To: motor design
Subject: kick-off, AC servo motor for feed axes

Machine-tool builders who buy our amplifiers also want the motor from us. They need an AC servo motor that drives ball screws, belts and index tables directly. Plan for 20,000 a year and a factory cost of no more than 180 euros.

**Duty**
- 1.5 kW at 2000 rpm: 7.16 N m continuous, 21.6 N m peak, 3000 rpm at most, from our amplifier on a 200 V three-phase supply.
- 980 N radial at the shaft tip, and 490 N thrust.
- 10,000 position counts a turn, sent over RS-485. The amplifier supplies 5 V for this.

**What it fits**
- Machine face: 130 mm square flange, four M8 socket screws on a 145 mm circle, put in from the motor's side; pilot 110 h7, 3 mm high.
- Shaft end: 24 h6, 50 mm long, tip 55 mm from the face, with a keyway 8 mm wide and 36 mm long.
- Customers' cables: MIL-C-5015 plugs, 22-23 for power and 20-29 for feedback.

**Limits**
- At most 190 mm behind the mounting face.
- Connectors with their mounts and dust caps at most 125 mm from the shaft axis, on one side only. Everything else stays inside the flange's square.
- At most 10 kg, since one person fits it.
- Mounting face square to the shaft within 0.10 mm across the bolt circle.

**Surroundings**
- 0 to 40 °C, coolant spray and chips: IP65 with the plugs fitted. There is no cooling air. Gearbox oil may stand against the shaft end.

**Our shop**
We are motor builders. Our winding machines are flyers, which need open access to each coil's place. On large turned outside diameters we hold j6 and nothing closer.

Please come back with a layout, the sums behind it and an honest list of what still has to be tested.

## Design

**What the feed axis asks**

1. *Load cases.* 7.16 N m × 209 rad/s is 1.5 kW. Peak torque is three times the rated torque. The tip load acts 70 mm ahead of the front bearing's middle, and the bearings stand 105 mm apart. The front one therefore carries 980 × 175/105 = 1,633 N and the rear one 653 N. Heat leaves mainly through the housing and flange.

**Getting the torque into 190 mm**

2. *Twelve teeth with one coil each, and eight poles.* A distributed winding runs more smoothly, but its coil ends would stand out about 25 mm. Ours stand out 10 mm (a 4 mm saddle and 6.1 mm of wire). The motor would grow by some 30 mm to about 200 mm, over the limit.

3. *Stack 120 mm outside, 80 mm bore, 75 mm long.* Each coil has 21 turns of 1.4 mm wire, with four in series a phase. I estimate 1.1 mWb a tooth, still to be tested. That gives 84 turns × 4 pole pairs × 0.0011 × 1.5 × √2 = 0.78 N m per ampere: about 9 A rated and 27 A peak. A tooth 11 mm wide then carries 1.1 mWb/(11 × 75 mm²) = 1.3 T from the magnets alone.

4. *A stator that opens.* A flyer can't wind inside a closed ring with 3 mm slot mouths. Each sheet is therefore a chain of twelve segments on eleven webs of 0.75 mm. The bonded stack is opened out, wound, rolled up and welded at the seam.

5. *Surface magnets in two rows.* Twelve teeth and eight poles cog 24 times a turn, every 15°. Turning one row by half of that, 7.5°, sets the two rows against each other. The rotor core is two identical sintered halves, pinned back to back. Magnets 3.6 mm thick and a 0.3 mm glass band leave an air gap of 0.6 mm.

**Holding hot iron in aluminium**

6. *Extruded housing.* Milled from solid, it would start as 129 × 129 × 113 mm, or 5.1 kg, and end near 1 kg. At about 4 euros a kilogram, the chips alone would eat nearly a tenth of the cost aim. The extrusion brings the bolt channels with it. Hollow corners let a 13 mm M8 screw head pass with 1.5 mm to spare.

7. *Shrink, bond and pin.* The stack goes in 0.1 mm tight. Aluminium outgrows steel by 120 × 11.5e-6 × 72 K = 0.1 mm, so the fit is gone near 90 °C. Epoxy then holds the stack, and a 4 mm spring pin backs it up. At peak torque the pin would see 21.6/0.06 = 360 N, against about 5.6 kN in single shear. Twelve notched sheets form its pocket.

**One bearing fixed, one free**

8. *A 6206 in front takes all thrust.* Three M5 screws draw a plate against its outer ring. A circlip and a collar hold the inner ring. Locking the rear bearing too would load both, because the housing outgrows the shaft by about 105 × 12e-6 × 60 = 0.08 mm.

9. *The rear 6204 slides against a 90 N wave washer.* A bare aluminium seat would open when hot and be beaten out, so the ring slides in a pressed-in steel sleeve. Pressing closes the sleeve's bore by up to 0.05 mm. It is therefore bored to 47.06 mm.

10. *Shaft in C45.* The worst nominal bending stress is at the shoulder of the 24 mm end: 980 N × 50 mm on 1,357 mm³ gives 36 MPa.

11. *Squareness from the spigots.* Both end shields sit in the housing on H7/j6, the closest we turn. Four M5 through bolts clamp the three together, with about 11 mm of thread in the flange.

**Counting without the motor's play**

12. *The encoder has its own spindle and two 688 bearings.* A code disc on the motor shaft would be cheaper. But the rear ring may shift by 0.06 mm, and at a track radius of 14.5 mm the 2500 lines are 0.036 mm apart. That shift is over six counts. An Oldham coupling passes the angle on and lets the offset slide. Its PPSU slider has a spring finger for each hub, which takes up the play.

13. *A PPS ring 2 mm thick* parts the encoder from the bracket at face and pilot, and slows the motor's heat.

**Coolant out, earth through**

14. *The power receptacle stands on a pedestal.* Its solder cups reach 13 mm below its flange, and the housing is only 4.5 mm thick at the flats. The pedestal also holds 60 mm of slack in each phase lead, so the cups can be soldered with the receptacle lifted.

15. *Metal stops beside the rubber.* Gaskets of 1 mm are squeezed to 0.8 mm under the pedestal, power receptacle and cover. The bare stops of the pedestal also carry the earth from shell to housing. O-rings seal both spigots. A lip seal faces the gearbox oil.

16. *Wiring.* Three phase leads and an earth lead of 1.5 mm² run in the pedestal; the earth ends on bare housing metal. Five encoder wires end in a keyed plug on the board. There are no hoses.

**Making 20,000 a year**

- Flange, bracket, pedestal, encoder cover and encoder base: die-cast A380, with draft, cored thick places and 0.5 mm of stock on machined faces.
- Housing: 6063-T6 extrusion of one section, sawn, bored and milled.
- Plain and notched sheets: M400-50A, from one die whose notch punch is let down for twelve strokes a stack.
- Rotor halves and coupling hubs: pressed and sintered, so every shape lies along the press; the core's bore is ground.
- Shaft (C45), sleeve (S355), encoder spindle (stainless 303): turned. The shaft's seats are ground.
- Tooth caps (PBT-GF30), slider (PPSU), heat barrier (PPS-GF40): moulded. The barrier's two seats are turned.
- Slot liners: PET film, creased and cut. Label and gaskets: die-cut, but for the feedback receptacle's gasket, which is bought.
- Bearing retainer: stamped S235. Through bolts: cold headed. Encoder board: FR4, machine-placed.
- Bought: magnets, wire, bearings, seals, receptacles, code disc, lamp and screws.

**Assembly and service**

1. Bond, line, cap, wind and close the stator. Shrink it into the housing and drive the pin.
2. Press the core on the shaft, bond and band the magnets, and balance with putty.
3. Fit retainer, bearings, circlip and coupling hub. Draw the flange on and guide the rotor in.
4. Press the sleeve into the bracket, add shim and wave washer, and bolt up. Press in the oil seal.
5. Screw down the earth lead, then fit pedestal and power receptacle.
6. Lay on slider and heat barrier. Turn the encoder's spindle through the board until the coupling drops in, then screw the encoder down.
7. Plug in and close the cover.

The encoder comes off from behind without opening the motor. It must be taught the pole angle again.

**Check against the brief**

- Torque, speed and 200 V supply: to be tested. The flux is an estimate.
- 980 N and 490 N: met in the shaft. Its sharpest notch, the circlip's groove, sees 980 N × 62 mm/2,297 mm³ = 26 MPa. Times 4 at most for the notch, that is 106 MPa; C45 bears about 200 MPa in reversed bending. The castings are to be tested. Under both loads without pause at 2000 rpm, the front bearing lasts only some 10,000 h: (19.5 kN/1.8 kN)³ = 1,270 million turns. Whether that is enough, the machine builders have yet to say.
- 10,000 counts: not shown yet. The disc gives 2500 lines × 4, but the board in the model still lacks its detector and RS-485 driver, which must run on the 5 V.
- Machine face, shaft end and plugs: met in size. The shaft end's h6 still has to be called up, as only the three inner seats have their bands so far.
- Length behind the face: met, 169.5 of 190 mm.
- Connector height: met, 111.2 of 125 mm with the cap on.
- Inside the flange's square elsewhere: met, with a 129 mm body.
- Mass: met, 9.0 of 10 kg.
- Squareness 0.10 mm: to be tested; I estimate 0.04 mm at mean sizes. At worst the rear ring's shift alone makes 0.06 × 145/105 = 0.08 mm, so the housing's H7 bores and end faces need their tolerances first.
- IP65, and 40 °C without cooling air: to be tested.
- Gearbox oil: to be tested. The lip's π × 0.03 m × 50/s = 4.7 m/s is within NBR's 10 m/s or so.
- 180 euros: not costed; every part has to be priced before release. The extrusion, the single sheet die and the identical rotor halves serve it.

Weak spots that stay open:
- The hot stator relies on its bond and pin, so the bond must be proven in heat cycles.
- PET liners limit the winding to about 130 °C. If it runs hotter, they must be aramid.
- The slider's wear is unproven and needs an endurance run.
- The pressed rotor core is highly stressed at its pin holes, at an estimated 260 MPa. Its sintered grade must be named and shown to be stronger, and then pressing needs a trial.
- There is no brake, so vertical axes need their own.

design.py (build123d, millimetres) builds the pieces and their assembly, and ends with product, the parts list, where each made piece names the folder of its shop programs. Its other words: bodies: what moves as one, the first standing still; joins: how the copies of a body hold; joints: a tree, each at 0 in the pose drawn; cables: drawn only; order: each copy with the way it comes from, and how far; show: about six seconds of the product at work; stands: false if it is held, hung or bolted down; mounted: what a wall, door or bench holds; part_of: the larger machine; in_place: wound, tied or threaded where it sits; yearly: how many are made in a year; spec: the ratings, loads, sizes and flows of such a product; drives: what moves each axis; tools: tool points with their payload; tolerances: datums, sizes and fits that matter, by piece. Part 1 of 3:

FILE: design.py
"""AC servo motor with a 130 mm flange: 1.5 kW, 2000 rpm, 7.16 N m, 8 poles, 12 coils, optical encoder.

Pieces on the motor's axis are built with z along it, pointing to the rear, and y up; their stations (_Z) count
from the mounting face. Pieces on top are built upright, with x toward the shaft end.
"""
import math

from build123d import *


# Foundry and fits
STOCK = 0.5  # left on the castings where they are machined
DRAFT, CORE_DRAFT = 1, 2.5  # outside and inside
ROOT_R = 1  # at the roots of hubs, bosses and ribs
PLAY, SPIGOT_PLAY, LOOSE_PLAY = 0.03, 0.01, 0.1  # off a pilot that locates, off the end shields' spigots (H7/j6), and off moulded and cover pilots
SPIGOT_BAND, PILOT_BAND = [0, 0.025], [0, PLAY]  # j6 and h7, about the sizes as drawn
BOND_GAP, HUB_PLAY = 0.02, 0.1  # round a bonded seat: machined, and as sintered
LEAD = 0.5  # lead-in chamfer
CLEAR = {2.5: 2.7, 3: 3.4, 4: 4.5, 5: 5.5}  # clearance holes, by thread
PITCH = {2.5: 0.45, 3: 0.5, 4: 0.7, 5: 0.8}
CORD, GROOVE_W, GROOVE_DEEP = 1.5, 2.1, 1.15  # O-rings and their grooves
GASKET_T, GASKET_GAP = 1, 0.8  # flat gaskets as cut, and as squeezed

# Front flange: the 130 mm servo frame, bolt circle 145 for M8, pilot 110 h7
FLANGE, FLANGE_T, FLANGE_CLIP = 130, 12, 165
FLANGE_CORNER_R, FLANGE_EDGE_R, SEAT_BACK = 2, 0.5, 0.3  # the rim's corners and rear edge; the housing's seat stands back from the housing
MOUNT_PCD, MOUNT_HOLE = 145, 9
EAR_POCKET_W, EAR_POCKET_L = 7.5, 13  # cored behind the ears
PILOT_D, PILOT_H = 110, 3
RING_D, RING_DEEP = 89.5, 0.5  # the fine ring groove in the pilot's face
RETAINER_PCD, RETAINER_ANGLE = 70.5, 90
COUNTERBORE_D, COUNTERBORE_DEEP = 15, 7
SEAL_OD, SEAL_W, SEAL_SEAT = 45, 7, 7.3
FLANGE_FLOOR, FLANGE_RIB_Z, RIB_T = 1.5, 15, 2.5  # pocket and ribs behind the pilot
FLANGE_POCKET_R, FLANGE_HUB_R, FLANGE_BOSS_R = 56.2, 34.5, 5.2
FLANGE_LIP_D, FLANGE_RELIEF_D, RELIEF_H = 40, 56, 1.5  # between seal and bearing
POCKET_FROM, CORNER_CHANNEL, CORNER_FLOOR, BOLT_BOSS_R, BOLT_CORE_D = 1.5, 3.4, 6, 4.5, 3.6  # cored under the housing's lands
HUB_SLOT_R, HUB_SLOT_W, HUB_SLOT_ARC = 25.9, 2.6, 76  # cored round the seal's seat
SPIGOT_H, SPIGOT_LAND = 5.5, 1.4  # both end shields; the land lies before the O-ring groove
BOLT_PCD, BOLT_ANGLE, BOLT_L = 135, 30, 130  # four M5 through bolts, set like a pinwheel
BOLT_WIRE, BOLT_THREAD_L, BOLT_SOCKET_DEEP = 4.5, 18, 2.8  # the shank stays at the thread's rolling size

# Housing
BODY, BODY_LAND, HOLLOW_R, EDGE_R = 129, 41.5, 14, 1.5
HOUSING_Z, HOUSING_L, END_CHAMFER = 14, 113, 0.7  # the chamfers make the seams at both end shields
FLUTE_W, FLUTE_R = 3, 0.5
TOP_FLUTES, TOP_FLUTE_DEEP = (25, 31, 37), 1.5
SIDE_FLUTES, SIDE_FLUTE_DEEP = (20.5, 26.5), 2
EXTRUDED_BORE, FRONT_BORE, REAR_BORE, REAR_BORE_L = 116.5, 118, 121, 6.5
LEAD_SLOT_Z, LEAD_SLOT_L, LEAD_SLOT_W = 114.5, 26, 10  # the phase leads pass here
EARTH_X, EARTH_Z = -10, 79  # M4 earth screw under the pedestal's nose
POWER_THREAD = 4.5  # four blind M3
KEY_PIN_Z, KEY_PIN_D, KEY_PIN_L = 95, 4, 8  # springs into a pocket of the stack; the pedestal's gasket lies on it
LABEL_Z, LABEL_L, LABEL_H, LABEL_R, LABEL_T = 66.5, 27.5, 24, 1.5, 0.1

# Stator
STACK_Z, STACK_L, SHEET_T = 30, 75, 0.5
STATOR_OD, STATOR_BORE, SHRINK_FIT = 120, 80, 0.1  # shrunk in wet with epoxy: at 100 C the housing pulls on the bond with 2 MPa
NOTCH_DEEP, NOTCH_L = 3.8, 6  # the key pin's pocket: as wide as the pin, and longer by what the stacked sheets scatter
TEETH, TOOTH_W, SLOT_IN, SLOT_OUT, SLOT_MOUTH, TIP_H, SLOT_R = 12, 11, 42.5, 52.3, 3, 1.3, 0.5
HINGE_WEB, RELIEF_L, RELIEF_W, SLIT = 0.75, 3.5, 1, 0.02  # the twelve segments are sheared apart, but for a web that bends
PEG_R, PEG_W, PEG_T, PEG_L = 56.5, 5, 2.4, 3  # oblong, so that a cap can't swivel
LINER_T, LINER_R, LINER_OVER, LINER_GAP = 0.35, 0.35, 2.5, 0.03  # it overhangs the stack at both ends; its flap stays off the slot's middle
SADDLE_R, SADDLE_WALL, CHEEK_T = 1.5, 1.4, 1.4
IN_CHEEK_W, IN_CHEEK_H, OUT_CHEEK_W, OUT_CHEEK_H = 21, 10, 27, 10.5
FOOT_W, FOOT_L, FOOT_T = 8, 5.4, 1.5
COIL_IN, COIL_OUT = 4.3, 6.1  # the coil's build: three layers at the tooth's tip, four at the yoke
WIRE_D, TAIL_X, TAIL_H = 1.4, 3, 12  # the two wire ends stand at the rear

# Rotor
CORE_OD, CORE_BORE, CORE_RECESS_D, CORE_RECESS, RECESS_DRAFT = 71, 32, 59, 6, 8
CORE_RIB_H, CORE_PIN_PCD = 0.8, 50  # ribs between the magnets; two pins clock the core's halves, well away from the pressed bore
POLES, STAGGER = 8, 7.5
MAGNET_W, MAGNET_L, MAGNET_T, MAGNET_R, MAGNET_PLAY, BAND_T = 25.6, 37.4, 3.6, 21, 0.1, 0.3
PUTTY_T, PUTTY_ARC = 3.5, 40  # one dab in each recess; its size and angle are found on the balancing machine

# Bearings: bore, outside, width
FRONT_BEARING, REAR_BEARING, ENCODER_BEARING = (30, 62, 16), (20, 47, 14), (8, 16, 5)
FRONT_BEARING_Z, REAR_BEARING_Z = 7, 113
RETAINER_OD, RETAINER_ID, RETAINER_T, NIP = 81, 53, 5, 0.3  # the bearing stands NIP proud of its hub
WAVE_OD, WAVE_ID, WAVE_T, WAVE_H, WAVE_ROOM = 46.6, 39.2, 0.6, 2.5, 2.2  # 3.9 high when free, 90 N in its room
SLEEVE_OD, SLEEVE_FIT, SLEEVE_PLAY = 50, 0.08, 0.01  # steel seat in which the rear bearing slides, with its least play once pressed in; still tight at 90 C
SLEEVE_CLOSES, SLEEVE_PILOT_L = 0.05, 5  # the loose sleeve's bore is wider by what pressing closes it; its pilot lies free in the bracket's stiff plate
SHIM_ID, SHIM_T = 37, 0.3  # DIN 988, between the wave washer and the aluminium
CLIP_GROOVE, CLIP_SLOT, CLIP_T = 28.6, 1.6, 1.5  # DIN 471

# Shaft: end 24 h6 x 50 with a DIN 6885 keyway
SHAFT_D, SHAFT_OUT, SHAFT_END_L, CENTRE_D, SHOULDER_R = 24, 55, 50, 5, 1
KEY_W, KEY_DEEP, KEY_L, KEY_BACK = 8, 4, 36, 5
COLLAR_D, NECK_D, STUB_D, STUB_FLAT, STUB_CENTRE_D = 38, 26, 7, 0.5, 3
BEARING_FIT, CORE_FIT = 0.011, 0.037  # on the shaft: the upper limits of k5, and of p5, a light press that the sintered core bears
UNDERCUT_W, UNDERCUT = 2, 0.3  # grinding reliefs
ROTOR_ANGLE = -25  # the keyway, from the top
WRAP_T, WRAP_GRIP, RUBBER_Z, RUBBER_W, RUBBER_T, RUBBER_GRIP = 0.1, 0.1, -32.3, 3, 1, 0.6  # both are drawn a little under what they grip

# Rear bracket
BRACKET_T = 3
BRACKET_HUB_R, BRACKET_HUB_H, BRACKET_POCKET_R, BRACKET_HOLE = 28.5, 15, 57, 38
PAD_D, PAD_H, RECESS_D, PAD_RECESS = 74, 3, 55, 1.5  # the cover's pilot, and in it the encoder's seat
BRACKET_RIB_H, BRACKET_BOSS_R, BRACKET_BOSS_H, COVER_THREAD = 3, 4.2, 5.2, 5.3  # six blind M4

# Encoder cover
LENGTH, COVER_D, COVER_EDGE_R, BLOCK_W, BLOCK_TOP = 169.5, 79, 2, 41, 57.7
COVER_WALL, COVER_END = 3, 2.7
HAUNCH_X, HAUNCH_T, SIGNAL_THREAD = 12, 6.4, 4.4  # the roof is thicker round four blind M3
COVER_PCD, COVER_RIM_D, COVER_RIM_T, EAR_R = 93, 85, 4, 5.5  # four M4
BLOCK_EAR_X, BLOCK_EAR_Y = 25.5, 49  # two more beside the block, where the plug levers
EAR_STOP_D, GASKET_ROOM = 9, 0.8  # each ear stands on the bare bracket and sets the gasket's squeeze

# Encoder
BARRIER_T, BARRIER_COLLAR = 2, 1.3  # it lies between the metals at face and pilot
BASE_D, BASE_T, BASE_PILOT_D, BASE_PILOT_H, BASE_PCD, BASE_ANGLE = 71, 3, 52, 3, 64, 90  # the pilot enters before the coupling does
SKIRT_IN_R, SKIRT_OUT_R, DECK_Z, DECK_T = 23.5, 26.5, 8, 2.5
TUBE_D, TUBE_LIP_D, TUBE_LIP, PRELOAD_GAP = 21, 14, 1.5, 0.4  # the gap lies between the two bearings
POST_PCD, POST_ANGLE, POST_D, POST_THREAD = 45, 30, 6, 5.5
DOWEL_ANGLES, DOWEL_POST_D, DOWEL_D, DOWEL_IN, DOWEL_HOLE, DOWEL_PLAY = (210, 330), 5, 2, 4, 5.5, 0.05  # they put the detector over its tracks
TRACK_R, LAMP_HOLE, LAMP_BOSS_D, LAMP_BOSS_H, WIRE_HOLE_R, WIRE_HOLE = 14.5, 4.8, 8, 6, 20.6, 3.5
CAN_D, CAN_H, CAN_RIM_D, CAN_RIM_T, LAMP_LEGS, LAMP_PITCH = 4.7, 4, 5.4, 0.5, 5, 2.54  # TO-46
LENS_D, LENS_H = 4, 1.3  # its beam spreads by 1 degree, which blurs the 36 um lines by 9 um across the detector's gap
SPINDLE_COLLAR_D, SPINDLE_COLLAR_H, PLATTER_D, PLATTER_T = 10, 0.8, 20, 1.5
DRIVER_SLOT_W, DRIVER_SLOT_DEEP, DRIVER_HOLE = 1.5, 1, 5  # in line with the wing: a driver turns the spindle through the board until the coupling drops in
DISC_D, DISC_T, DETECTOR_GAP, DETECTOR_H = 33, 1, 0.5, 0.9
BOARD_D, BOARD_T = 52, 1.6
SOCKET_W, SOCKET_L, SOCKET_H, SOCKET_Y = 9.5, 4.1, 4.3, 24  # JST GH, 5 ways; its mouth looks up
PLUG_W, PLUG_L, PLUG_H, PLUG_IN, PLUG_PITCH, PLUG_GRIP = 7.5, 5.7, 2.9, 3, 1.25, 0.02
SLIDER_Z, SLIDER_D, SLIDER_WALL, SLIDER_T, FLOAT = 135, 25, 1.6, 2, 0.4  # Oldham coupling; the slider's middle, and the land between its slots
HUB_D, HUB_H, WING_W, WING_L = 12, 5, 4, 25
JAW_H, JAW_PLAY, JAW_LEAD = 3, 0.5, 0.8  # a slot's depth, the play on its idle side, its lead-in
FINGER_T, FINGER_PAST, FINGER_PRESS = 1.5, 1.5, 0.35  # a spring finger; it is drawn free, and presses the hub with 3 N

# Pedestal
POWER_Z = 102.5
PEDESTAL_W, PEDESTAL_H, PEDESTAL_NOSE, PEDESTAL_SWEEP, PEDESTAL_R, NOSE_BEVEL = 42.6, 22.3, 31.5, 5, 2, 1.5
PEDESTAL_WALL, PEDESTAL_ROOF, COLUMN_D = 2.5, 3, 6.8
STOP_X, STOP_Y, STOP_L, STOP_W = 11.5, 18.8, 4, 2.5  # outer corner and size of four stops that stand on the bare housing
ROOF_STOP_D = 5.6  # four more round the screws, on which the receptacle stands
WINDOW_D, WINDOW_W, WINDOW_L = 9.5, 5, 14.5  # in the pedestal's gasket, round the earth terminal

# MIL-C-5015 box receptacles: flange, hole pitch, thread, rear barrel, flange's thickness
POWER_SHELL = (41.3, 31.8, 34.9, 31.75, 2.8)  # size 22, 1 3/8-18 UNEF
SIGNAL_SHELL = (38.1, 29.4, 31.75, 28.6, 2.4)  # size 20, 1 1/4-18 UNEF
SIGNAL_Z = 150
POWER_KEY = 90  # from the shaft end
SHELL_H, SHELL_THREAD_L = 22, 16
SHELL_BACK, CUP_BACK, INSERT_H, PIN_H, BARREL_PLAY = 8, 13, 7, 19, 0.8
CAP_H, CAP_WALL, CAP_TOP, CAP_BRIM, CAP_GRIP = 14.5, 0.8, 0.8, 1.8, 0.3
SEAL_WASHER_D, SEAL_WASHER_T, LOCK_WASHER_T, FLAT_WASHER_T = 9, 1, 1.6, 1
LUG_T, LUG_W, LUG_REACH, LUG_TUBE, LUG_TUBE_L = 0.8, 8.5, 12.6, 4.2, 4.8  # JIS C 2805 R2-4

# Stations that follow
AXIS_H = FLANGE / 2
BRACKET_Z = HOUSING_Z + HOUSING_L
COVER_Z = BRACKET_Z + BRACKET_T + GASKET_GAP
COVER_L = LENGTH - COVER_Z
RETAINER_Z = FRONT_BEARING_Z + FRONT_BEARING[2]
FLANGE_HUB_Z = RETAINER_Z - NIP
CORE_SEAT_Z = STACK_Z + CORE_RECESS
CORE_L = STACK_L / 2
SADDLE_H = LINER_OVER + SADDLE_R
MOTOR_HUB_Z = SLIDER_Z - SLIDER_T / 2 - FLOAT - HUB_H
SPINDLE_Z = SLIDER_Z + SLIDER_T / 2 + FLOAT
BASE_Z = BRACKET_Z + BRACKET_T + PAD_H + BARRIER_T
TUBE_H = DECK_Z + TUBE_LIP + 2 * ENCODER_BEARING[2] + PRELOAD_GAP
DISC_H = TUBE_H + SPINDLE_COLLAR_H + PLATTER_T
POST_H = DISC_H + DISC_T + DETECTOR_GAP + DETECTOR_H
PEDESTAL_Y = BODY / 2 + GASKET_GAP
POWER_Y = PEDESTAL_Y + PEDESTAL_H + GASKET_GAP
SIGNAL_Y = BLOCK_TOP + GASKET_GAP
SHEETS = round(STACK_L / SHEET_T)
TOOTH_PITCH = 360 / TEETH
UP = (Align.CENTER, Align.CENTER, Align.MIN)
DOWN = (Align.CENTER, Align.CENTER, Align.MAX)


def lean(height, angle):
    return height * math.tan(math.radians(angle))


def blind(d, thread):
    """How deep a blind hole is drilled for so much thread."""
    return thread + 1.6 * PITCH[d]


def polar(radius, angle):
    return radius * math.cos(math.radians(angle)), radius * math.sin(math.radians(angle))


def circle_of(diameter, count, start):
    return [polar(diameter / 2, start + 360 * k / count) for k in range(count)]


def square_of(pitch):
    return circle_of(pitch * math.sqrt(2), 4, 45)


MOUNT_HOLES = circle_of(MOUNT_PCD, 4, 45)
BOLTS = circle_of(BOLT_PCD, 4, BOLT_ANGLE)
RETAINER_SCREWS = circle_of(RETAINER_PCD, 3, RETAINER_ANGLE)
COVER_SCREWS = [(BLOCK_EAR_X, BLOCK_EAR_Y), (-BLOCK_EAR_X, BLOCK_EAR_Y), *circle_of(COVER_PCD, 4, 135)]
BASE_SCREWS = circle_of(BASE_PCD, 3, BASE_ANGLE)
POSTS = circle_of(POST_PCD, 3, POST_ANGLE)
DOWELS = [polar(POST_PCD / 2, angle) for angle in DOWEL_ANGLES]
CORE_PINS = circle_of(CORE_PIN_PCD, 2, 90 + STAGGER / 2)
POWER_SCREWS, SIGNAL_SCREWS = square_of(POWER_SHELL[1]), square_of(SIGNAL_SHELL[1])
POWER_PINS = [*circle_of(18, 7, POWER_KEY + 180 / 7), (0, 0)]  # insert 22-23: A, B, C = U, V, W and D = earth
SIGNAL_PINS = [*circle_of(18.6, 11, 180 - 720 / 11), *circle_of(9.2, 5, 0), (0, 0)]  # insert 20-29


def outline(corners, plane=Plane.XZ):
    """A sketch through (u, v) or (u, v, corner radius); on the default plane, a half section to revolve."""
    with BuildSketch(plane) as sketch:
        with BuildLine():
            Polyline(*[c[:2] for c in corners], close=True)
        make_face()
        for u, v, radius in (c for c in corners if len(c) == 3):
            fillet(sketch.vertices().sort_by_distance((u, v, 0))[0], radius)
    return sketch.sketch


def roots(casting, z, inner, outer):
    """The edges at the level z that lie between two radii."""
    return [e for e in casting.edges().filter_by_position(Axis.Z, z - 0.001, z + 0.001) if e.bounding_box().size.Z < 0.01 and inner < math.hypot((e @ 0.5).X, (e @ 0.5).Y) < outer]


def body_outline(z=0, grown=0):
    """The square that housing and end shields share, hollowed at the corners for the mounting bolts' key."""
    with BuildSketch(Plane.XY.offset(z)) as sketch:
        Rectangle(BODY, BODY)
        with Locations(square_of(BODY + 2 * BODY_LAND)):
            RectangleRounded(BODY, BODY, HOLLOW_R, mode=Mode.SUBTRACT)
        fillet([v for v in sketch.vertices() if abs(max(abs(v.X), abs(v.Y)) - BODY / 2) < 0.01], EDGE_R)
        if grown:
            offset(amount=grown)
    return sketch.sketch


# ---------------------------------------------------------------- front flange
# Turned faces as (radius, z), in the order that the tool meets them
FLANGE_PILOT = [((PILOT_D - PLAY) / 2 - LEAD, -PILOT_H), ((PILOT_D - PLAY) / 2, LEAD - PILOT_H), ((PILOT_D - PLAY) / 2, 0)]
FLANGE_SEAL_BORE = [(SEAL_OD / 2 + 0.3, -PILOT_H), (SEAL_OD / 2, 0.8 - PILOT_H), (SEAL_OD / 2, SEAL_SEAT - PILOT_H), (FLANGE_LIP_D / 2, SEAL_SEAT - PILOT_H)]
FRONT_SPIGOT_R, REAR_SPIGOT_R = (FRONT_BORE - SPIGOT_PLAY) / 2, (REAR_BORE - SPIGOT_PLAY) / 2
FLANGE_SPIGOT = [(FRONT_SPIGOT_R - LEAD, HOUSING_Z + SPIGOT_H), (FRONT_SPIGOT_R, HOUSING_Z + SPIGOT_H - LEAD), (FRONT_SPIGOT_R, HOUSING_Z)]
FLANGE_BEARING_BORE = [
    (FRONT_BEARING[1] / 2 + LEAD, FLANGE_HUB_Z), (FRONT_BEARING[1] / 2, FLANGE_HUB_Z - LEAD), (FRONT_BEARING[1] / 2, FRONT_BEARING_Z),
    (FLANGE_RELIEF_D / 2, FRONT_BEARING_Z), (FLANGE_RELIEF_D / 2, FRONT_BEARING_Z - RELIEF_H), (FLANGE_LIP_D / 2, FRONT_BEARING_Z - RELIEF_H),
    (FLANGE_LIP_D / 2, SEAL_SEAT - PILOT_H)]


def corner_pocket():
    """Outside the spigot, under a quarter of the housing; it runs round the through bolt's boss."""
    inner, end, far, (x, y) = FRONT_BORE / 2 + STOCK + 0.2, BODY_LAND - RIB_T + STOCK, BODY / 2 - SIDE_FLUTE_DEEP - 0.1, BOLTS[0]
    with BuildSketch() as pocket:
        Rectangle(BODY, 2 * end)
        Rectangle(2 * end, BODY)
        Circle(inner + CORNER_CHANNEL)
        Circle(inner, mode=Mode.SUBTRACT)
        with Locations((POCKET_FROM, POCKET_FROM)):
            Rectangle(far - POCKET_FROM, far - POCKET_FROM, align=(Align.MIN, Align.MIN), mode=Mode.INTERSECT)
        with Locations((x - BOLT_BOSS_R, y - BOLT_BOSS_R)):
            RectangleRounded(BODY_LAND, BODY_LAND, BOLT_BOSS_R, align=(Align.MIN, Align.MIN), mode=Mode.SUBTRACT)
        fillet([v for v in pocket.vertices() if math.hypot(v.X - x, v.Y - y) > BOLT_BOSS_R + 0.01], 1.2)
    return pocket.sketch


def ear_pockets():
    """Behind an ear, on both sides of the mounting bolt's seat."""
    near, far = BODY_LAND + 1.5, FLANGE / 2 - RIB_T
    corners = [(far - EAR_POCKET_W, near, 1.2), (far, near, 1.5), (far, near + EAR_POCKET_L, 1.2)]
    return outline(corners, Plane.XY) + outline([(y, x, r) for x, y, r in reversed(corners)], Plane.XY)


def hub_slot():
    """Between two of the counterbores."""
    with BuildSketch() as slot:
        with BuildLine(mode=Mode.PRIVATE):
            middle = CenterArc((0, 0), HUB_SLOT_R, RETAINER_ANGLE + 60 - HUB_SLOT_ARC / 2, HUB_SLOT_ARC)
        SlotArc(middle, HUB_SLOT_W)
    return slot.sketch


def flange_casting():
    front, hub, rim = -PILOT_H - STOCK, FLANGE_HUB_Z + STOCK, HOUSING_Z + SPIGOT_H + STOCK
    lip, seat = SEAL_SEAT - PILOT_H - STOCK, FRONT_BEARING_Z + STOCK
    with BuildPart() as casting:
        with BuildSketch(Plane.XY.offset(-STOCK)) as plate:
            Rectangle(FLANGE, FLANGE)
            Circle(FLANGE_CLIP / 2, mode=Mode.INTERSECT)
            fillet(plate.vertices(), FLANGE_CORNER_R)
        extrude(amount=FLANGE_T + STOCK, taper=DRAFT)
        fillet(casting.edges().group_by(Axis.Z)[-1], FLANGE_EDGE_R)
        extrude(body_outline(FLANGE_T, -SEAT_BACK), amount=HOUSING_Z - FLANGE_T + STOCK, taper=DRAFT)
        with BuildSketch(Plane.XY.offset(-STOCK)):
            Circle(PILOT_D / 2 + STOCK + 0.1)
        extrude(amount=-PILOT_H, taper=CORE_DRAFT)
        with BuildSketch(Plane.XY.offset(HOUSING_Z + STOCK)):
            Circle(FRONT_BORE / 2 + STOCK + 0.1)
        extrude(amount=SPIGOT_H, taper=CORE_DRAFT)
        # pocket, hub, bosses and ribs
        revolve(outline([(0, FLANGE_FLOOR), (FLANGE_POCKET_R - lean(rim - FLANGE_FLOOR, CORE_DRAFT), FLANGE_FLOOR, 2), (FLANGE_POCKET_R, rim), (0, rim)]), Axis.Z, mode=Mode.SUBTRACT)
        with BuildSketch(Plane.XY.offset(FLANGE_FLOOR)):
            Circle(FLANGE_HUB_R + lean(hub - FLANGE_FLOOR, CORE_DRAFT))
        extrude(amount=hub - FLANGE_FLOOR, taper=CORE_DRAFT)
        with BuildSketch(Plane.XY.offset(FLANGE_FLOOR)):
            with Locations(RETAINER_SCREWS):
                Circle(FLANGE_BOSS_R + lean(hub - FLANGE_FLOOR, CORE_DRAFT))
        extrude(amount=hub - FLANGE_FLOOR, taper=CORE_DRAFT)
        with BuildSketch(Plane.XY.offset(FLANGE_FLOOR)):
            with Locations(RETAINER_SCREWS):
                Circle(COUNTERBORE_D / 2 + RIB_T)
        extrude(amount=COUNTERBORE_DEEP - PILOT_H + 3 - FLANGE_FLOOR, taper=CORE_DRAFT)
        fillet(roots(casting, FLANGE_FLOOR, 0, FLANGE_POCKET_R - 5), ROOT_R)
        with BuildSketch(Plane.XY.offset(FLANGE_FLOOR)):
            with PolarLocations((FLANGE_HUB_R + FLANGE_POCKET_R) / 2, 6, RETAINER_ANGLE):
                Rectangle(FLANGE_POCKET_R - FLANGE_HUB_R + 3, RIB_T + 2 * lean(FLANGE_RIB_Z - FLANGE_FLOOR, CORE_DRAFT))
        extrude(amount=FLANGE_RIB_Z - FLANGE_FLOOR, taper=CORE_DRAFT)
        for pocket, count, top, floor in ((corner_pocket(), 4, HOUSING_Z + STOCK, CORNER_FLOOR), (ear_pockets(), 4, FLANGE_T, CORNER_FLOOR), (hub_slot(), 3, seat - RELIEF_H, FLANGE_FLOOR)):
            mouths = [Location((0, 0, top), 360 * k / count) * -face for k in range(count) for face in pocket.faces()]
            extrude(mouths, amount=top - floor, taper=3, mode=Mode.SUBTRACT)
        # cored bores and holes
        with BuildSketch(Plane.XY.offset(HOUSING_Z + STOCK)):
            with Locations(BOLTS):
                Circle(BOLT_CORE_D / 2)
        extrude(amount=CORNER_FLOOR - HOUSING_Z - STOCK, taper=CORE_DRAFT, mode=Mode.SUBTRACT)
        seal, hole, relief, bearing = (d / 2 - STOCK for d in (SEAL_OD, FLANGE_LIP_D, FLANGE_RELIEF_D, FRONT_BEARING[1]))
        revolve(outline([(0, front), (seal + 0.2, front), (seal - 0.2, lip), (hole - 0.2, lip), (hole, seat - RELIEF_H), (relief - 0.2, seat - RELIEF_H),
                         (relief, seat), (bearing - 0.4, seat), (bearing + 0.2, hub), (0, hub)]), Axis.Z, mode=Mode.SUBTRACT)
        with BuildSketch(Plane.XY.offset(front)):
            with Locations(RETAINER_SCREWS):
                Circle(COUNTERBORE_D / 2 - STOCK)
        extrude(amount=COUNTERBORE_DEEP, taper=4, mode=Mode.SUBTRACT)
        with BuildSketch(Plane.XY.offset(hub)):
            with Locations(RETAINER_SCREWS):
                Circle(CLEAR[5] / 2 - 0.15)
        extrude(amount=front + COUNTERBORE_DEEP - hub, taper=2.1, mode=Mode.SUBTRACT)
        with BuildSketch(Plane.XY.offset(FLANGE_T)):
            with Locations(MOUNT_HOLES):
                Circle(MOUNT_HOLE / 2 - 0.25)
        extrude(amount=-FLANGE_T - STOCK, taper=CORE_DRAFT, mode=Mode.SUBTRACT)
    return casting.part


def make_front_flange():
    spigot, groove = FRONT_BORE / 2, HOUSING_Z + SPIGOT_LAND
    with BuildPart() as flange:
        add(flange_casting())
        revolve(outline([(0, -PILOT_H), *FLANGE_PILOT, (FLANGE, 0), (FLANGE, -2 * PILOT_H), (0, -2 * PILOT_H)]), Axis.Z, mode=Mode.SUBTRACT)
        revolve(outline([(FLANGE_POCKET_R - 2, HOUSING_Z + SPIGOT_H), *FLANGE_SPIGOT, (FLANGE, HOUSING_Z), (FLANGE, RETAINER_Z + 2), (0, RETAINER_Z + 2),
                         (0, FLANGE_HUB_Z), (FLANGE_POCKET_R - 2, FLANGE_HUB_Z)]), Axis.Z, mode=Mode.SUBTRACT)
        revolve(outline([(0, -PILOT_H), *FLANGE_SEAL_BORE, *FLANGE_BEARING_BORE[-2::-1], (0, FLANGE_HUB_Z)]), Axis.Z, mode=Mode.SUBTRACT)
        revolve(outline([(spigot - GROOVE_DEEP, groove), (spigot + 1, groove), (spigot + 1, groove + GROOVE_W), (spigot - GROOVE_DEEP, groove + GROOVE_W)]), Axis.Z, mode=Mode.SUBTRACT)
        revolve(outline([(RING_D / 2 - RING_DEEP, -PILOT_H), (RING_D / 2, RING_DEEP - PILOT_H), (RING_D / 2 + RING_DEEP, -PILOT_H)]), Axis.Z, mode=Mode.SUBTRACT)
        with Locations(Location((0, 0, 0), (180, 0, 0))):
            with Locations([(x, -y) for x, y in MOUNT_HOLES]):
                CounterSinkHole(MOUNT_HOLE / 2, MOUNT_HOLE / 2 + 0.25, counter_sink_angle=90)
            with Locations([(x, -y) for x, y in BOLTS]):
                CounterSinkHole(2.5, 2.75, counter_sink_angle=90)  # M5
            with Locations([(x, -y, PILOT_H) for x, y in RETAINER_SCREWS]):
                CounterBoreHole(CLEAR[5] / 2, COUNTERBORE_D / 2, COUNTERBORE_DEEP)
    return flange.part


# ---------------------------------------------------------------- housing
HOUSING_BORE = [
    (REAR_BORE / 2 + 0.4, HOUSING_L), (REAR_BORE / 2, HOUSING_L - 1.1), (REAR_BORE / 2, HOUSING_L - REAR_BORE_L + 0.5), (STATOR_OD / 2, HOUSING_L - REAR_BORE_L),
    (STATOR_OD / 2, STACK_Z - HOUSING_Z), (FRONT_BORE / 2, STACK_Z - HOUSING_Z), (FRONT_BORE / 2, 1.1), (FRONT_BORE / 2 + 0.4, 0)]


def housing_section():
    """The extrusion: flutes on all four lands and two bolt channels at each corner."""
    with BuildSketch() as section:
        add(body_outline())
        with Locations([(s * x, t * BODY / 2) for x in TOP_FLUTES for s in (1, -1) for t in (1, -1)]):
            RectangleRounded(FLUTE_W, 2 * TOP_FLUTE_DEEP, FLUTE_R, mode=Mode.SUBTRACT)
        with Locations([(t * BODY / 2, s * y) for y in SIDE_FLUTES for s in (1, -1) for t in (1, -1)]):
            RectangleRounded(2 * SIDE_FLUTE_DEEP, FLUTE_W, FLUTE_R, mode=Mode.SUBTRACT)
        with Locations(BOLTS + [(y, x) for x, y in BOLTS]):
            Circle(CLEAR[5] / 2, mode=Mode.SUBTRACT)
        Circle(EXTRUDED_BORE / 2, mode=Mode.SUBTRACT)
    return section.sketch


def make_housing():
    top = Plane((0, BODY / 2, -HOUSING_Z), x_dir=(1, 0, 0), z_dir=(0, -1, 0))  # looks inward; its y is the station
    with BuildPart() as housing:
        extrude(body_outline(), amount=HOUSING_L)
        chamfer(housing.edges().filter_by(Axis.Z, reverse=True), END_CHAMFER)
        extrude(housing_section(), amount=HOUSING_L, mode=Mode.INTERSECT)
        revolve(outline([(0, HOUSING_L), *HOUSING_BORE, (0, 0)]), Axis.Z, mode=Mode.SUBTRACT)
        with BuildSketch(top):  # under the pedestal
            with Locations((0, LEAD_SLOT_Z)):
                SlotOverall(LEAD_SLOT_L, LEAD_SLOT_W)
            with Locations((EARTH_X, EARTH_Z)):
                Circle(2)  # M4
            with Locations((0, KEY_PIN_Z)):
                Circle(KEY_PIN_D / 2)
        extrude(amount=12, mode=Mode.SUBTRACT)
        with BuildSketch(top):
            with Locations([(x, POWER_Z + z) for x, z in POWER_SCREWS]):
                Circle(1.5)  # M3
        extrude(amount=blind(3, POWER_THREAD), mode=Mode.SUBTRACT)
    return housing.part


def make_label():
    with BuildPart() as label:
        with BuildSketch():
            RectangleRounded(LABEL_L, LABEL_H, LABEL_R)
        extrude(amount=LABEL_T)
    return label.part


# ---------------------------------------------------------------- rear bracket
BRACKET_SPIGOT = [(REAR_SPIGOT_R - LEAD, -SPIGOT_H), (REAR_SPIGOT_R, LEAD - SPIGOT_H), (REAR_SPIGOT_R, 0)]
BRACKET_SEAT_Z = REAR_BEARING_Z + REAR_BEARING[2] + WAVE_ROOM + SHIM_T - BRACKET_Z
BRACKET_SLEEVE_BORE = [
    (SLEEVE_OD / 2 + LEAD, -BRACKET_HUB_H), (SLEEVE_OD / 2, LEAD - BRACKET_HUB_H), (SLEEVE_OD / 2, BRACKET_SEAT_Z),
    (BRACKET_HOLE / 2, BRACKET_SEAT_Z), (BRACKET_HOLE / 2, BRACKET_T + PAD_H - PAD_RECESS)]
BRACKET_RECESS = [
    (RECESS_D / 2 + 0.3, BRACKET_T + PAD_H), (RECESS_D / 2, BRACKET_T + PAD_H - 0.3), (RECESS_D / 2, BRACKET_T + PAD_H - PAD_RECESS),
    (BRACKET_HOLE / 2, BRACKET_T + PAD_H - PAD_RECESS)]
PAD_R = (PAD_D - LOOSE_PLAY) / 2
BRACKET_PAD = [(PAD_R - LEAD, BRACKET_T + PAD_H), (PAD_R, BRACKET_T + PAD_H - LEAD), (PAD_R, BRACKET_T)]


def bracket_casting():
    pad, hub, rim = BRACKET_T + PAD_H + STOCK, -BRACKET_HUB_H - STOCK, -SPIGOT_H - STOCK
    with BuildPart() as casting:
        extrude(body_outline(-STOCK), amount=BRACKET_T + 2 * STOCK, taper=DRAFT)
        # spigot, hub, bosses, ribs and pad
        revolve(outline([(BRACKET_POCKET_R - 0.4, -STOCK), (BRACKET_POCKET_R, rim), (REAR_BORE / 2 + STOCK - 0.1, rim), (REAR_BORE / 2 + STOCK + 0.1, -STOCK)]), Axis.Z)
        with BuildSketch(Plane.XY.offset(-STOCK)):
            Circle(BRACKET_HUB_R + lean(BRACKET_HUB_H, CORE_DRAFT))
        extrude(amount=-BRACKET_HUB_H, taper=CORE_DRAFT)
        with BuildSketch(Plane.XY.offset(-STOCK)):
            with Locations(COVER_SCREWS):
                Circle(BRACKET_BOSS_R)
        extrude(amount=STOCK - BRACKET_BOSS_H, taper=5)
        with BuildSketch(Plane.XY.offset(-STOCK)):
            with PolarLocations((BRACKET_HUB_R + BRACKET_POCKET_R) / 2, 6):
                Rectangle(BRACKET_POCKET_R - BRACKET_HUB_R + 3, RIB_T + 0.5)
        extrude(amount=-BRACKET_RIB_H, taper=5)
        with BuildSketch(Plane.XY.offset(BRACKET_T + STOCK)):
            Circle(PAD_R + STOCK)
        extrude(amount=PAD_H, taper=3)
        fillet(roots(casting, -STOCK, 0, BRACKET_POCKET_R), ROOT_R)
        fillet(roots(casting, BRACKET_T + STOCK, 0, PAD_R + 1), ROOT_R / 2)
        bearing, hole, recess = (d / 2 - STOCK for d in (SLEEVE_OD, BRACKET_HOLE, RECESS_D))
        revolve(outline([(0, hub), (bearing + 0.2, hub), (bearing - 0.5, BRACKET_SEAT_Z - STOCK), (hole, BRACKET_SEAT_Z - STOCK), (hole - 0.3, pad - PAD_RECESS),
                         (recess - 0.2, pad - PAD_RECESS), (recess, pad), (0, pad)]), Axis.Z, mode=Mode.SUBTRACT)
    return casting.part


def make_rear_bracket():
    spigot, groove, pad = REAR_BORE / 2, -SPIGOT_LAND, BRACKET_T + PAD_H
    with BuildPart() as bracket:
        add(bracket_casting())
        revolve(outline([(BRACKET_POCKET_R - 2, -SPIGOT_H), *BRACKET_SPIGOT, (BODY, 0), (BODY, -BRACKET_HUB_H - 2), (0, -BRACKET_HUB_H - 2),
                         (0, -BRACKET_HUB_H), (BRACKET_POCKET_R - 2, -BRACKET_HUB_H)]), Axis.Z, mode=Mode.SUBTRACT)
        revolve(outline([(0, -BRACKET_HUB_H), *BRACKET_SLEEVE_BORE, *BRACKET_RECESS[-2::-1], *BRACKET_PAD, (BODY, BRACKET_T), (BODY, pad + 2), (0, pad + 2)]), Axis.Z, mode=Mode.SUBTRACT)
        revolve(outline([(spigot - GROOVE_DEEP, groove), (spigot + 1, groove), (spigot + 1, groove - GROOVE_W), (spigot - GROOVE_DEEP, groove - GROOVE_W)]), Axis.Z, mode=Mode.SUBTRACT)
        with Locations(BOLTS):
            Hole(CLEAR[5] / 2)
        with Locations([(x, y, BRACKET_T) for x, y in COVER_SCREWS]):
            Hole(2, blind(4, COVER_THREAD))  # M4
        with Locations(BASE_SCREWS):
            Hole(1.5)  # M3
    return bracket.part


SLEEVE_L, SLEEVE_R, SLEEVE_BORE_R = BRACKET_HUB_H + BRACKET_SEAT_Z, (SLEEVE_OD + SLEEVE_FIT) / 2, (REAR_BEARING[1] + SLEEVE_PLAY + SLEEVE_CLOSES) / 2
SLEEVE_PILOT_R, SLEEVE_LAND_L = (SLEEVE_OD - LOOSE_PLAY) / 2, SLEEVE_L - SLEEVE_PILOT_L
SLEEVE_OUTSIDE = [(SLEEVE_PILOT_R - 0.4, SLEEVE_L), (SLEEVE_PILOT_R, SLEEVE_L - 1.2), (SLEEVE_PILOT_R, SLEEVE_LAND_L + LEAD), (SLEEVE_R, SLEEVE_LAND_L), (SLEEVE_R, 0)]
SLEEVE_INSIDE = [(SLEEVE_BORE_R + LEAD, 0), (SLEEVE_BORE_R, LEAD), (SLEEVE_BORE_R, SLEEVE_L)]


def make_bearing_sleeve():  # drawn before it is pressed in; it grows with the 6204's ring, which would beat out a seat of aluminium
    with BuildPart() as sleeve:
        revolve(outline([*SLEEVE_OUTSIDE, *SLEEVE_INSIDE]), Axis.Z)
    return sleeve.part


# ---------------------------------------------------------------- encoder cover
def cover_rim():
    with BuildSketch() as rim:
        Circle(COVER_RIM_D / 2)
        with PolarLocations(COVER_PCD / 2 - EAR_R, 4, 45):
            SlotOverall(4 * EAR_R, 2 * EAR_R)
        with Locations((0, BLOCK_EAR_Y)):
            SlotCenterToCenter(2 * BLOCK_EAR_X, 2 * EAR_R)
    return rim.sketch


def cover_land(grown=0):
    """The gasket's outline; it runs inside the ears."""
    with BuildSketch() as land:
        Circle(COVER_RIM_D / 2 + grown)
        Rectangle(BLOCK_W + 2 * grown, BLOCK_TOP + 3 * grown, align=(Align.CENTER, Align.MIN))
    return land.sketch


def cover_room():
    """The room inside the cover, at its mouth."""
    half, roof = BLOCK_W / 2 - COVER_WALL - 0.2, BLOCK_TOP - COVER_WALL
    with BuildSketch() as room:
        add(outline([(half, 0), (half, roof, 2.2), (-half, roof, 2.2), (-half, 0)], Plane.XY))
        Circle(COVER_D / 2 - COVER_WALL)
        fillet([v for v in room.vertices() if abs(math.hypot(v.X, v.Y) - COVER_D / 2 + COVER_WALL) < 0.01 and v.Y > 1], 2)
    return room.sketch


def cover_casting():
    with BuildPart() as casting:
        with BuildSketch(Plane.XY.offset(-STOCK)) as shell:
            Circle(COVER_D / 2)
            Rectangle(BLOCK_W, BLOCK_TOP + STOCK + lean(COVER_L, DRAFT), align=(Align.CENTER, Align.MIN))
            fillet([v for v in shell.vertices() if 1 < v.Y < COVER_D / 2], 3)
        extrude(amount=COVER_L + STOCK, taper=DRAFT)
        fillet(casting.edges().group_by(Axis.Z)[-1].filter_by(lambda e: e.center().Y < BLOCK_TOP - 1), COVER_EDGE_R)
        extrude(cover_rim().moved(Pos(Z=-STOCK)), amount=COVER_RIM_T + STOCK, taper=CORE_DRAFT)
        with BuildSketch(Plane.XY.offset(-STOCK)):  # the ears' stops
            with Locations(COVER_SCREWS):
                Circle(EAR_STOP_D / 2)
        extrude(amount=-GASKET_GAP, taper=5)
        extrude(cover_room().moved(Pos(Z=-STOCK)), amount=COVER_L + STOCK - COVER_END, taper=1.6, mode=Mode.SUBTRACT)
        fillet(casting.edges().filter_by_position(Axis.Z, COVER_L - COVER_END - 0.01, COVER_L - COVER_END + 0.01), 1)
        depth = COVER_L + STOCK - COVER_END + 1
        near, low = HAUNCH_X - lean(depth, 1.6), BLOCK_TOP - HAUNCH_T - lean(depth, 1.6)
        far, high = BLOCK_W / 2 - COVER_WALL / 2, BLOCK_TOP - 0.5
        with BuildSketch(Plane.XY.offset(depth - STOCK)):  # the two haunches
            with Locations([(side * (near + far) / 2, (low + high) / 2) for side in (1, -1)]):
                RectangleRounded(far - near, high - low, 2)
        extrude(amount=-depth, taper=1.6)
    return casting.part


def make_encoder_cover():
    top = Plane((0, BLOCK_TOP, SIGNAL_Z - COVER_Z), x_dir=(1, 0, 0), z_dir=(0, -1, 0))  # looks inward
    with BuildPart() as cover:
        add(cover_casting())
        split(bisect_by=Plane.XY.offset(-GASKET_GAP))
        extrude(cover_land(GASKET_ROOM), amount=-GASKET_GAP, mode=Mode.SUBTRACT)
        Cylinder(PAD_D / 2, PAD_H, align=UP, mode=Mode.SUBTRACT)  # for the bracket's pilot
        split(bisect_by=top)
        with Locations(COVER_SCREWS):
            Hole(CLEAR[4] / 2)
        with BuildSketch(top):
            Circle((SIGNAL_SHELL[3] + BARREL_PLAY) / 2)
        extrude(amount=HAUNCH_T + 3, mode=Mode.SUBTRACT)
        with BuildSketch(top):
            with Locations(SIGNAL_SCREWS):
                Circle(1.5)  # M3
        extrude(amount=blind(3, SIGNAL_THREAD), mode=Mode.SUBTRACT)
    return cover.part


def make_cover_gasket():  # the bracket's pilot holds it while the cover goes on
    with BuildPart() as gasket:
        with BuildSketch():
            add(cover_land())
            add(cover_room(), mode=Mode.SUBTRACT)
            Circle(PAD_D / 2, mode=Mode.SUBTRACT)
        extrude(amount=GASKET_T)
    return gasket.part


# ---------------------------------------------------------------- pedestal
def pedestal_form(inset, top, draft):
    """The pedestal's outside, or with an inset the room in it: three straight walls and a curved nose."""
    half, nose, slope = PEDESTAL_W / 2 - inset, PEDESTAL_NOSE - inset, lean(1, draft)
    sweep = (PEDESTAL_SWEEP - lean(PEDESTAL_H, DRAFT)) / PEDESTAL_H**2
    with BuildPart() as form:
        with BuildSketch(Plane.XZ):
            with BuildLine():
                curve = ThreePointArc(*[(nose - slope * z - sweep * z * abs(z), z) for z in (-STOCK, top / 2, top)])
                Polyline(curve @ 1, (slope * top - half, top), (-slope * STOCK - half, -STOCK), curve @ 0)
            make_face()
        extrude(amount=PEDESTAL_W, both=True)
        extrude(outline([(half + slope * STOCK, -STOCK), (half - slope * top, top), (slope * top - half, top), (-half - slope * STOCK, -STOCK)], Plane.YZ),
                amount=PEDESTAL_W, both=True, mode=Mode.INTERSECT)
        upright = form.edges().filter_by(lambda e: e.bounding_box().size.Z > 1).sort_by(Axis.X)
        if inset:
            fillet(upright, 1)
        else:
            chamfer(upright[2:], NOSE_BEVEL)
            fillet(upright[:2], PEDESTAL_R)
    return form.part

def pedestal_casting():
    roof = PEDESTAL_H - PEDESTAL_ROOF
    with BuildPart() as casting:
        add(pedestal_form(0, PEDESTAL_H + STOCK, DRAFT))
        add(pedestal_form(PEDESTAL_WALL, roof, 2.2), mode=Mode.SUBTRACT)
        with BuildSketch(Plane.XY.offset(roof)):  # columns for the four screws
            with Locations(POWER_SCREWS):
                Circle(COLUMN_D / 2 + lean(roof, 2.2))
        extrude(amount=-roof - STOCK, taper=2.2)
        grown = lean(roof, 2.2)
        with BuildSketch(Plane.XY.offset(roof)):  # ribs beside them, which end in the stops
            with GridLocations(2 * STOP_X - STOP_L + 2, 2 * STOP_Y - STOP_W + 0.5, 2, 2):
                RectangleRounded(STOP_L + 2 + 2 * grown, STOP_W + 0.5 + 2 * grown, 1.4)
        extrude(amount=-roof - GASKET_GAP - STOCK, taper=2.2)
        with BuildSketch(Plane.XY.offset(PEDESTAL_H + STOCK)):  # the receptacle's stops
            with Locations(POWER_SCREWS):
                Circle(ROOF_STOP_D / 2 + STOCK)
        extrude(amount=GASKET_GAP, taper=5)
        with BuildSketch(Plane.XY.offset(roof)):
            Circle((POWER_SHELL[3] + BARREL_PLAY) / 2 + 0.3)
        extrude(amount=PEDESTAL_ROOF + STOCK, taper=5, mode=Mode.SUBTRACT)
    return casting.part


def make_pedestal():
    with BuildPart() as pedestal:
        add(pedestal_casting())
        split(bisect_by=Plane.XY.offset(-GASKET_GAP))
        with BuildSketch():  # the gasket's land
            Rectangle(4 * PEDESTAL_NOSE, 2 * PEDESTAL_W)
            Rectangle(2 * STOP_X, 2 * STOP_Y, mode=Mode.SUBTRACT)
        extrude(amount=-GASKET_GAP, mode=Mode.SUBTRACT)
        split(bisect_by=Plane.XY.offset(PEDESTAL_H + GASKET_GAP), keep=Keep.BOTTOM)
        with BuildSketch(Plane.XY.offset(PEDESTAL_H)):  # the upper gasket's land
            Rectangle(4 * PEDESTAL_NOSE, 2 * PEDESTAL_W)
            with Locations(POWER_SCREWS):
                Circle(ROOF_STOP_D / 2, mode=Mode.SUBTRACT)
        extrude(amount=GASKET_GAP, mode=Mode.SUBTRACT)
        with Locations(POWER_SCREWS):
            Hole(CLEAR[3] / 2)
    return pedestal.part


def make_pedestal_gasket():
    """Its slot is narrower than the housing's, and so is the leads' grommet."""
    with BuildPart() as gasket:
        with BuildSketch():
            with Locations(((PEDESTAL_NOSE - PEDESTAL_W / 2) / 2, 0)):
                RectangleRounded(PEDESTAL_NOSE + PEDESTAL_W / 2 + 0.6, PEDESTAL_W + 0.6, PEDESTAL_R)
            with Locations(POWER_SCREWS):
                Circle(CLEAR[3] / 2, mode=Mode.SUBTRACT)
            with Locations((POWER_Z - LEAD_SLOT_Z, 0)):
                SlotOverall(LEAD_SLOT_L - 2, LEAD_SLOT_W - 1, rotation=90, mode=Mode.SUBTRACT)
            with Locations((POWER_Z - EARTH_Z, -EARTH_X)):
                Circle(WINDOW_D / 2, mode=Mode.SUBTRACT)
                RectangleRounded(WINDOW_L, WINDOW_W, 1, align=(Align.MAX, Align.CENTER), mode=Mode.SUBTRACT)
            with GridLocations(2 * STOP_X - STOP_L, 2 * STOP_Y - STOP_W, 2, 2):
                RectangleRounded(STOP_L + 0.8, STOP_W + 0.8, 0.5, mode=Mode.SUBTRACT)
        extrude(amount=GASKET_T)
    return gasket.part


# ---------------------------------------------------------------- stator
def slot_corners():
    """One slot, between the top tooth and the next on its +x side; its mouth runs on into the bore."""
    half = TOOTH_PITCH / 2
    tip = math.sqrt((STATOR_BORE / 2) ** 2 - (SLOT_MOUTH / 2) ** 2)
    flank = [(Vector(TOOTH_W / 2, y).rotate(Axis.Z, half), SLOT_R) for y in (SLOT_IN, SLOT_OUT)]
    side = [(Vector(-SLOT_MOUTH / 2, tip - 1.5), 0), (Vector(-SLOT_MOUTH / 2, tip + TIP_H), 0), *flank]
    both = [*side, (Vector(0, SLOT_OUT / math.cos(math.radians(half))), 0), *[(Vector(-p.X, p.Y), r) for p, r in reversed(side)]]
    turned = [(p.rotate(Axis.Z, -half), r) for p, r in both]
    return [(p.X, p.Y, r) if r else (p.X, p.Y) for p, r in turned]


NOTCH = [(KEY_PIN_D / 2, STATOR_OD / 2 + 0.8), (-KEY_PIN_D / 2, STATOR_OD / 2 + 0.8), (-KEY_PIN_D / 2, STATOR_OD / 2 - NOTCH_DEEP, SLOT_R), (KEY_PIN_D / 2, STATOR_OD / 2 - NOTCH_DEEP, SLOT_R)]
TOOTH_ANGLES = [90 + TOOTH_PITCH * k for k in range(TEETH)]
SEAM_ANGLE, *HINGE_ANGLES = [angle + 180 + TOOTH_PITCH / 2 for angle in TOOTH_ANGLES]
RELIEF_R = (STATOR_OD + SHRINK_FIT - RELIEF_W) / 2 - HINGE_WEB


def linked_segments(keyed):
    """A chain of twelve teeth on eleven hinges. Its stack is opened out straight, each tooth is wound by flyer, and it is rolled up again and welded at the seam."""
    # It is stamped in the round, not as two straight chains nested in the strip
    with BuildPart() as lamination:
        with BuildSketch():
            Circle((STATOR_OD + SHRINK_FIT) / 2)
            Circle(STATOR_BORE / 2, mode=Mode.SUBTRACT)
            slot = outline(slot_corners(), Plane.XY)
            with PolarLocations(0, TEETH):
                add(slot, mode=Mode.SUBTRACT)
            with PolarLocations(RELIEF_R, TEETH, SEAM_ANGLE):
                Rectangle(RELIEF_R - SLOT_OUT, SLIT, align=(Align.MAX, Align.CENTER), mode=Mode.SUBTRACT)
            with Locations([Location((*polar(RELIEF_R, angle), 0), angle - 90) for angle in HINGE_ANGLES]):
                SlotOverall(RELIEF_L, RELIEF_W, mode=Mode.SUBTRACT)
            with Locations(polar(STATOR_OD / 2, SEAM_ANGLE)):  # the groove for the seam's weld
                Circle(RELIEF_L / 2, mode=Mode.SUBTRACT)
            with Locations([Location((*polar(PEG_R, angle), 0), angle - 90) for angle in (TOOTH_ANGLES[1:] if keyed else TOOTH_ANGLES)]):
                SlotOverall(PEG_W, PEG_T, mode=Mode.SUBTRACT)
            if keyed:
                add(outline(NOTCH, Plane.XY), mode=Mode.SUBTRACT)
        extrude(amount=SHEET_T)
    return lamination.part


def make_stator_lamination():
    return linked_segments(keyed=False)


def make_keyed_lamination():
    """Twelve of them make the key pin's pocket, which the plain sheets close at both ends."""
    return linked_segments(keyed=True)


def make_key_pin():
    """ISO 8752; z = 0 is its outer end."""
    with BuildPart() as pin:
        Cylinder(KEY_PIN_D / 2, KEY_PIN_L, align=DOWN)
        chamfer(pin.edges().filter_by(GeomType.CIRCLE), 0.3)
        Hole(KEY_PIN_D / 2 - 0.8)
        Box(KEY_PIN_D, 0.4, KEY_PIN_L, align=(Align.MIN, Align.CENTER, Align.MAX), mode=Mode.SUBTRACT)
    return pin.part


def slot_middle(y):
    """How far a liner reaches from its tooth's middle, at the height y."""
    return lean(y, TOOTH_PITCH / 2) - LINER_GAP


LINER_PATH = [  # its outer face: along the tooth's tip, flank and yoke, and back between the two coils of the slot
    (slot_middle(SLOT_IN), SLOT_IN), (TOOTH_W / 2, SLOT_IN), (TOOTH_W / 2, SLOT_OUT), (slot_middle(SLOT_OUT), SLOT_OUT),
    (slot_middle(SLOT_IN + 2 * LINER_T), SLOT_IN + 2 * LINER_T)]
LINER_L = STACK_L + 2 * LINER_OVER


def make_slot_liner():
    """It sticks to one flank of the top tooth; its flap is folded over the wound coil and parts the phases. The shortest way from wire to iron is 2.9."""
    with BuildPart() as liner:
        with BuildSketch():
            with BuildLine():
                FilletPolyline(*LINER_PATH, radius=LINER_R + LINER_T)
                offset(amount=LINER_T, side=Side.RIGHT)
            make_face()
        extrude(amount=LINER_L, dir=(0, 0, 1))
    return liner.part


def make_tooth_cap():
    """Saddle and cheeks carry the tooth's outline on past the stack, behind the overhanging liners, and lead the coil round."""
    middle, half = (SLOT_IN + SLOT_OUT) / 2, TOOTH_W / 2
    with BuildPart() as cap:
        for y, width, height in ((SLOT_IN - CHEEK_T / 2, IN_CHEEK_W, IN_CHEEK_H), (SLOT_OUT + CHEEK_T / 2, OUT_CHEEK_W, OUT_CHEEK_H)):
            with BuildSketch():
                with Locations((0, y)):
                    Rectangle(width, CHEEK_T)
            extrude(amount=height, taper=0.6)
            fillet(cap.edges().filter_by(Axis.Y).group_by(Axis.Z)[-1], height / 2)
        extrude(outline([(-half, 0), (half, 0), (half, SADDLE_H, SADDLE_R), (-half, SADDLE_H, SADDLE_R)], Plane.XZ.offset(-middle)),
                amount=(SLOT_OUT - SLOT_IN + CHEEK_T) / 2, both=True)
        with BuildSketch():
            with Locations((0, middle)):
                with GridLocations(half - SADDLE_WALL / 2, 0, 2, 1):
                    RectangleRounded(half - 1.5 * SADDLE_WALL, SLOT_OUT - SLOT_IN, 0.5)
        extrude(amount=SADDLE_H - SADDLE_WALL, taper=DRAFT, mode=Mode.SUBTRACT)
        with BuildSketch():
            with Locations((0, SLOT_OUT + CHEEK_T / 2 + FOOT_L / 2)):
                Rectangle(FOOT_W, FOOT_L)
        extrude(amount=FOOT_T, taper=DRAFT)
        with BuildSketch():
            with Locations((0, PEG_R)):
                SlotOverall(PEG_W - LOOSE_PLAY, PEG_T - LOOSE_PLAY)
        extrude(amount=-PEG_L, taper=DRAFT)
    return cap.part


def make_coil():
    """21 turns on the top tooth, in layers of 6, 5, 6 and 4, drawn as the wedge that they fill."""
    half, length = TOOTH_W / 2 + LINER_T + 0.05, STACK_L + 2 * SADDLE_H
    with BuildPart() as coil:
        for y, build in ((SLOT_IN + LINER_T + 0.05, COIL_IN), (SLOT_OUT - LINER_T - 0.05, COIL_OUT)):
            with BuildSketch(Plane.XZ.offset(-y)):
                with Locations((0, STACK_L / 2)):
                    RectangleRounded(2 * (half + build), length + 2 * build, SADDLE_R + build)
        loft()
        with BuildSketch(Plane.XZ):
            with Locations((0, STACK_L / 2)):
                RectangleRounded(2 * half, length, SADDLE_R)
        extrude(amount=-STATOR_OD, mode=Mode.SUBTRACT)
        with Locations([(x, (SLOT_IN + SLOT_OUT) / 2, STACK_L + TAIL_H) for x in (TAIL_X, -TAIL_X)]):
            Cylinder(WIRE_D / 2, TAIL_H / 2, align=DOWN)
    return coil.part


# ---------------------------------------------------------------- rotor
JOURNAL_R, SEAT_R, TAIL_R, STUB_R = (FRONT_BEARING[0] + BEARING_FIT) / 2, (CORE_BORE + CORE_FIT) / 2, (REAR_BEARING[0] + BEARING_FIT) / 2, (STUB_D - HUB_PLAY) / 2
FLAT_Y = STUB_R - STUB_FLAT
SHOULDER_Z, SEAT_END_Z, SHAFT_END_Z = SHAFT_END_L - SHAFT_OUT, STACK_Z + STACK_L - CORE_RECESS, MOTOR_HUB_Z + HUB_H
SHAFT_FRONT = [
    (SHAFT_D / 2 - 1, -SHAFT_OUT), (SHAFT_D / 2, 1 - SHAFT_OUT), (SHAFT_D / 2, SHOULDER_Z, SHOULDER_R), (JOURNAL_R - 1, SHOULDER_Z),
    (JOURNAL_R, SHOULDER_Z + 2), (JOURNAL_R, RETAINER_Z), (COLLAR_D / 2 - LEAD, RETAINER_Z), (COLLAR_D / 2, RETAINER_Z + LEAD), (COLLAR_D / 2, CORE_SEAT_Z)]
SHAFT_REAR = [
    (STUB_R - LEAD, SHAFT_END_Z), (STUB_R, SHAFT_END_Z - LEAD), (STUB_R, MOTOR_HUB_Z), (TAIL_R - 1, MOTOR_HUB_Z), (TAIL_R, MOTOR_HUB_Z - 1), (TAIL_R, REAR_BEARING_Z),
    (NECK_D / 2 - LEAD, REAR_BEARING_Z), (NECK_D / 2, REAR_BEARING_Z - LEAD), (NECK_D / 2, SEAT_END_Z), (SEAT_R - LEAD, SEAT_END_Z), (SEAT_R, SEAT_END_Z - 2),
    (SEAT_R, CORE_SEAT_Z), (COLLAR_D / 2, CORE_SEAT_Z)]
SHAFT_GROOVES = [  # floor radius, from, width: the circlip's, then three reliefs
    (CLIP_GROOVE / 2, FRONT_BEARING_Z - CLIP_SLOT, CLIP_SLOT), (JOURNAL_R - UNDERCUT, RETAINER_Z - UNDERCUT_W, UNDERCUT_W),
    (SEAT_R - UNDERCUT, CORE_SEAT_Z, UNDERCUT_W), (TAIL_R - UNDERCUT, REAR_BEARING_Z, UNDERCUT_W)]


def stub_flat(z):
    """What is milled off a stub for its coupling hub."""
    with BuildPart() as flat:
        with Locations((0, FLAT_Y, z)):
            Box(STUB_D, STUB_D, HUB_H, align=(Align.CENTER, Align.MIN, Align.MIN))
    return flat.part


def make_shaft():
    with BuildPart() as shaft:
        revolve(outline([(0, lean(CENTRE_D / 2, 60) - SHAFT_OUT), (CENTRE_D / 2, -SHAFT_OUT), *SHAFT_FRONT, *SHAFT_REAR[-2::-1],
                         (STUB_CENTRE_D / 2, SHAFT_END_Z), (0, SHAFT_END_Z - lean(STUB_CENTRE_D / 2, 60))]), Axis.Z)
        for floor, z, width in SHAFT_GROOVES:
            revolve(outline([(floor, z), (floor + 1.5, z), (floor + 1.5, z + width), (floor, z + width)]), Axis.Z, mode=Mode.SUBTRACT)
        with BuildSketch(Plane.XZ.offset(-SHAFT_D / 2)):
            with Locations((0, KEY_BACK + KEY_L / 2 - SHAFT_OUT)):
                SlotOverall(KEY_L, KEY_W, rotation=90)
        extrude(amount=KEY_DEEP, mode=Mode.SUBTRACT)
        add(stub_flat(MOTOR_HUB_Z), mode=Mode.SUBTRACT)
    return shaft.part


def recess_r(z):
    return CORE_RECESS_D / 2 - lean(z, RECESS_DRAFT)


def make_rotor_core():
    """One half. Its twin is turned over and pinned to it, which staggers the rows; each magnet lies between two ribs and against a rib of the twin."""
    bore = CORE_BORE / 2
    with BuildPart() as core:
        with BuildSketch():
            Circle(CORE_OD / 2 + CORE_RIB_H)
            with PolarLocations(CORE_OD / 2, POLES):
                Rectangle(1.5 * MAGNET_T, MAGNET_W + MAGNET_PLAY, mode=Mode.SUBTRACT)
            Circle(CORE_OD / 2)
            with Locations(CORE_PINS):
                Circle(KEY_PIN_D / 2, mode=Mode.SUBTRACT)
        extrude(amount=CORE_L)
        revolve(outline([(0, 0), (recess_r(0), 0), (recess_r(CORE_RECESS), CORE_RECESS, ROOT_R), (bore + LEAD, CORE_RECESS), (bore, CORE_RECESS + LEAD),
                         (bore, CORE_L - LEAD), (bore + LEAD, CORE_L), (0, CORE_L)]), Axis.Z, mode=Mode.SUBTRACT)
    return core.part


def make_balancing_putty():  # the banded rotor is trimmed in these two planes to G2.5, 13 g mm in each
    floor = recess_r(CORE_RECESS)
    with BuildPart() as putty:
        revolve(outline([(recess_r(1), 1), (floor, CORE_RECESS, ROOT_R), (floor - PUTTY_T, CORE_RECESS), (floor - PUTTY_T / 2, 1, 1.5)]), Axis.Z, PUTTY_ARC)
    return putty.part


CROWN_R = CORE_OD / 2 + MAGNET_T - MAGNET_R  # where the centre of a magnet's crown lies
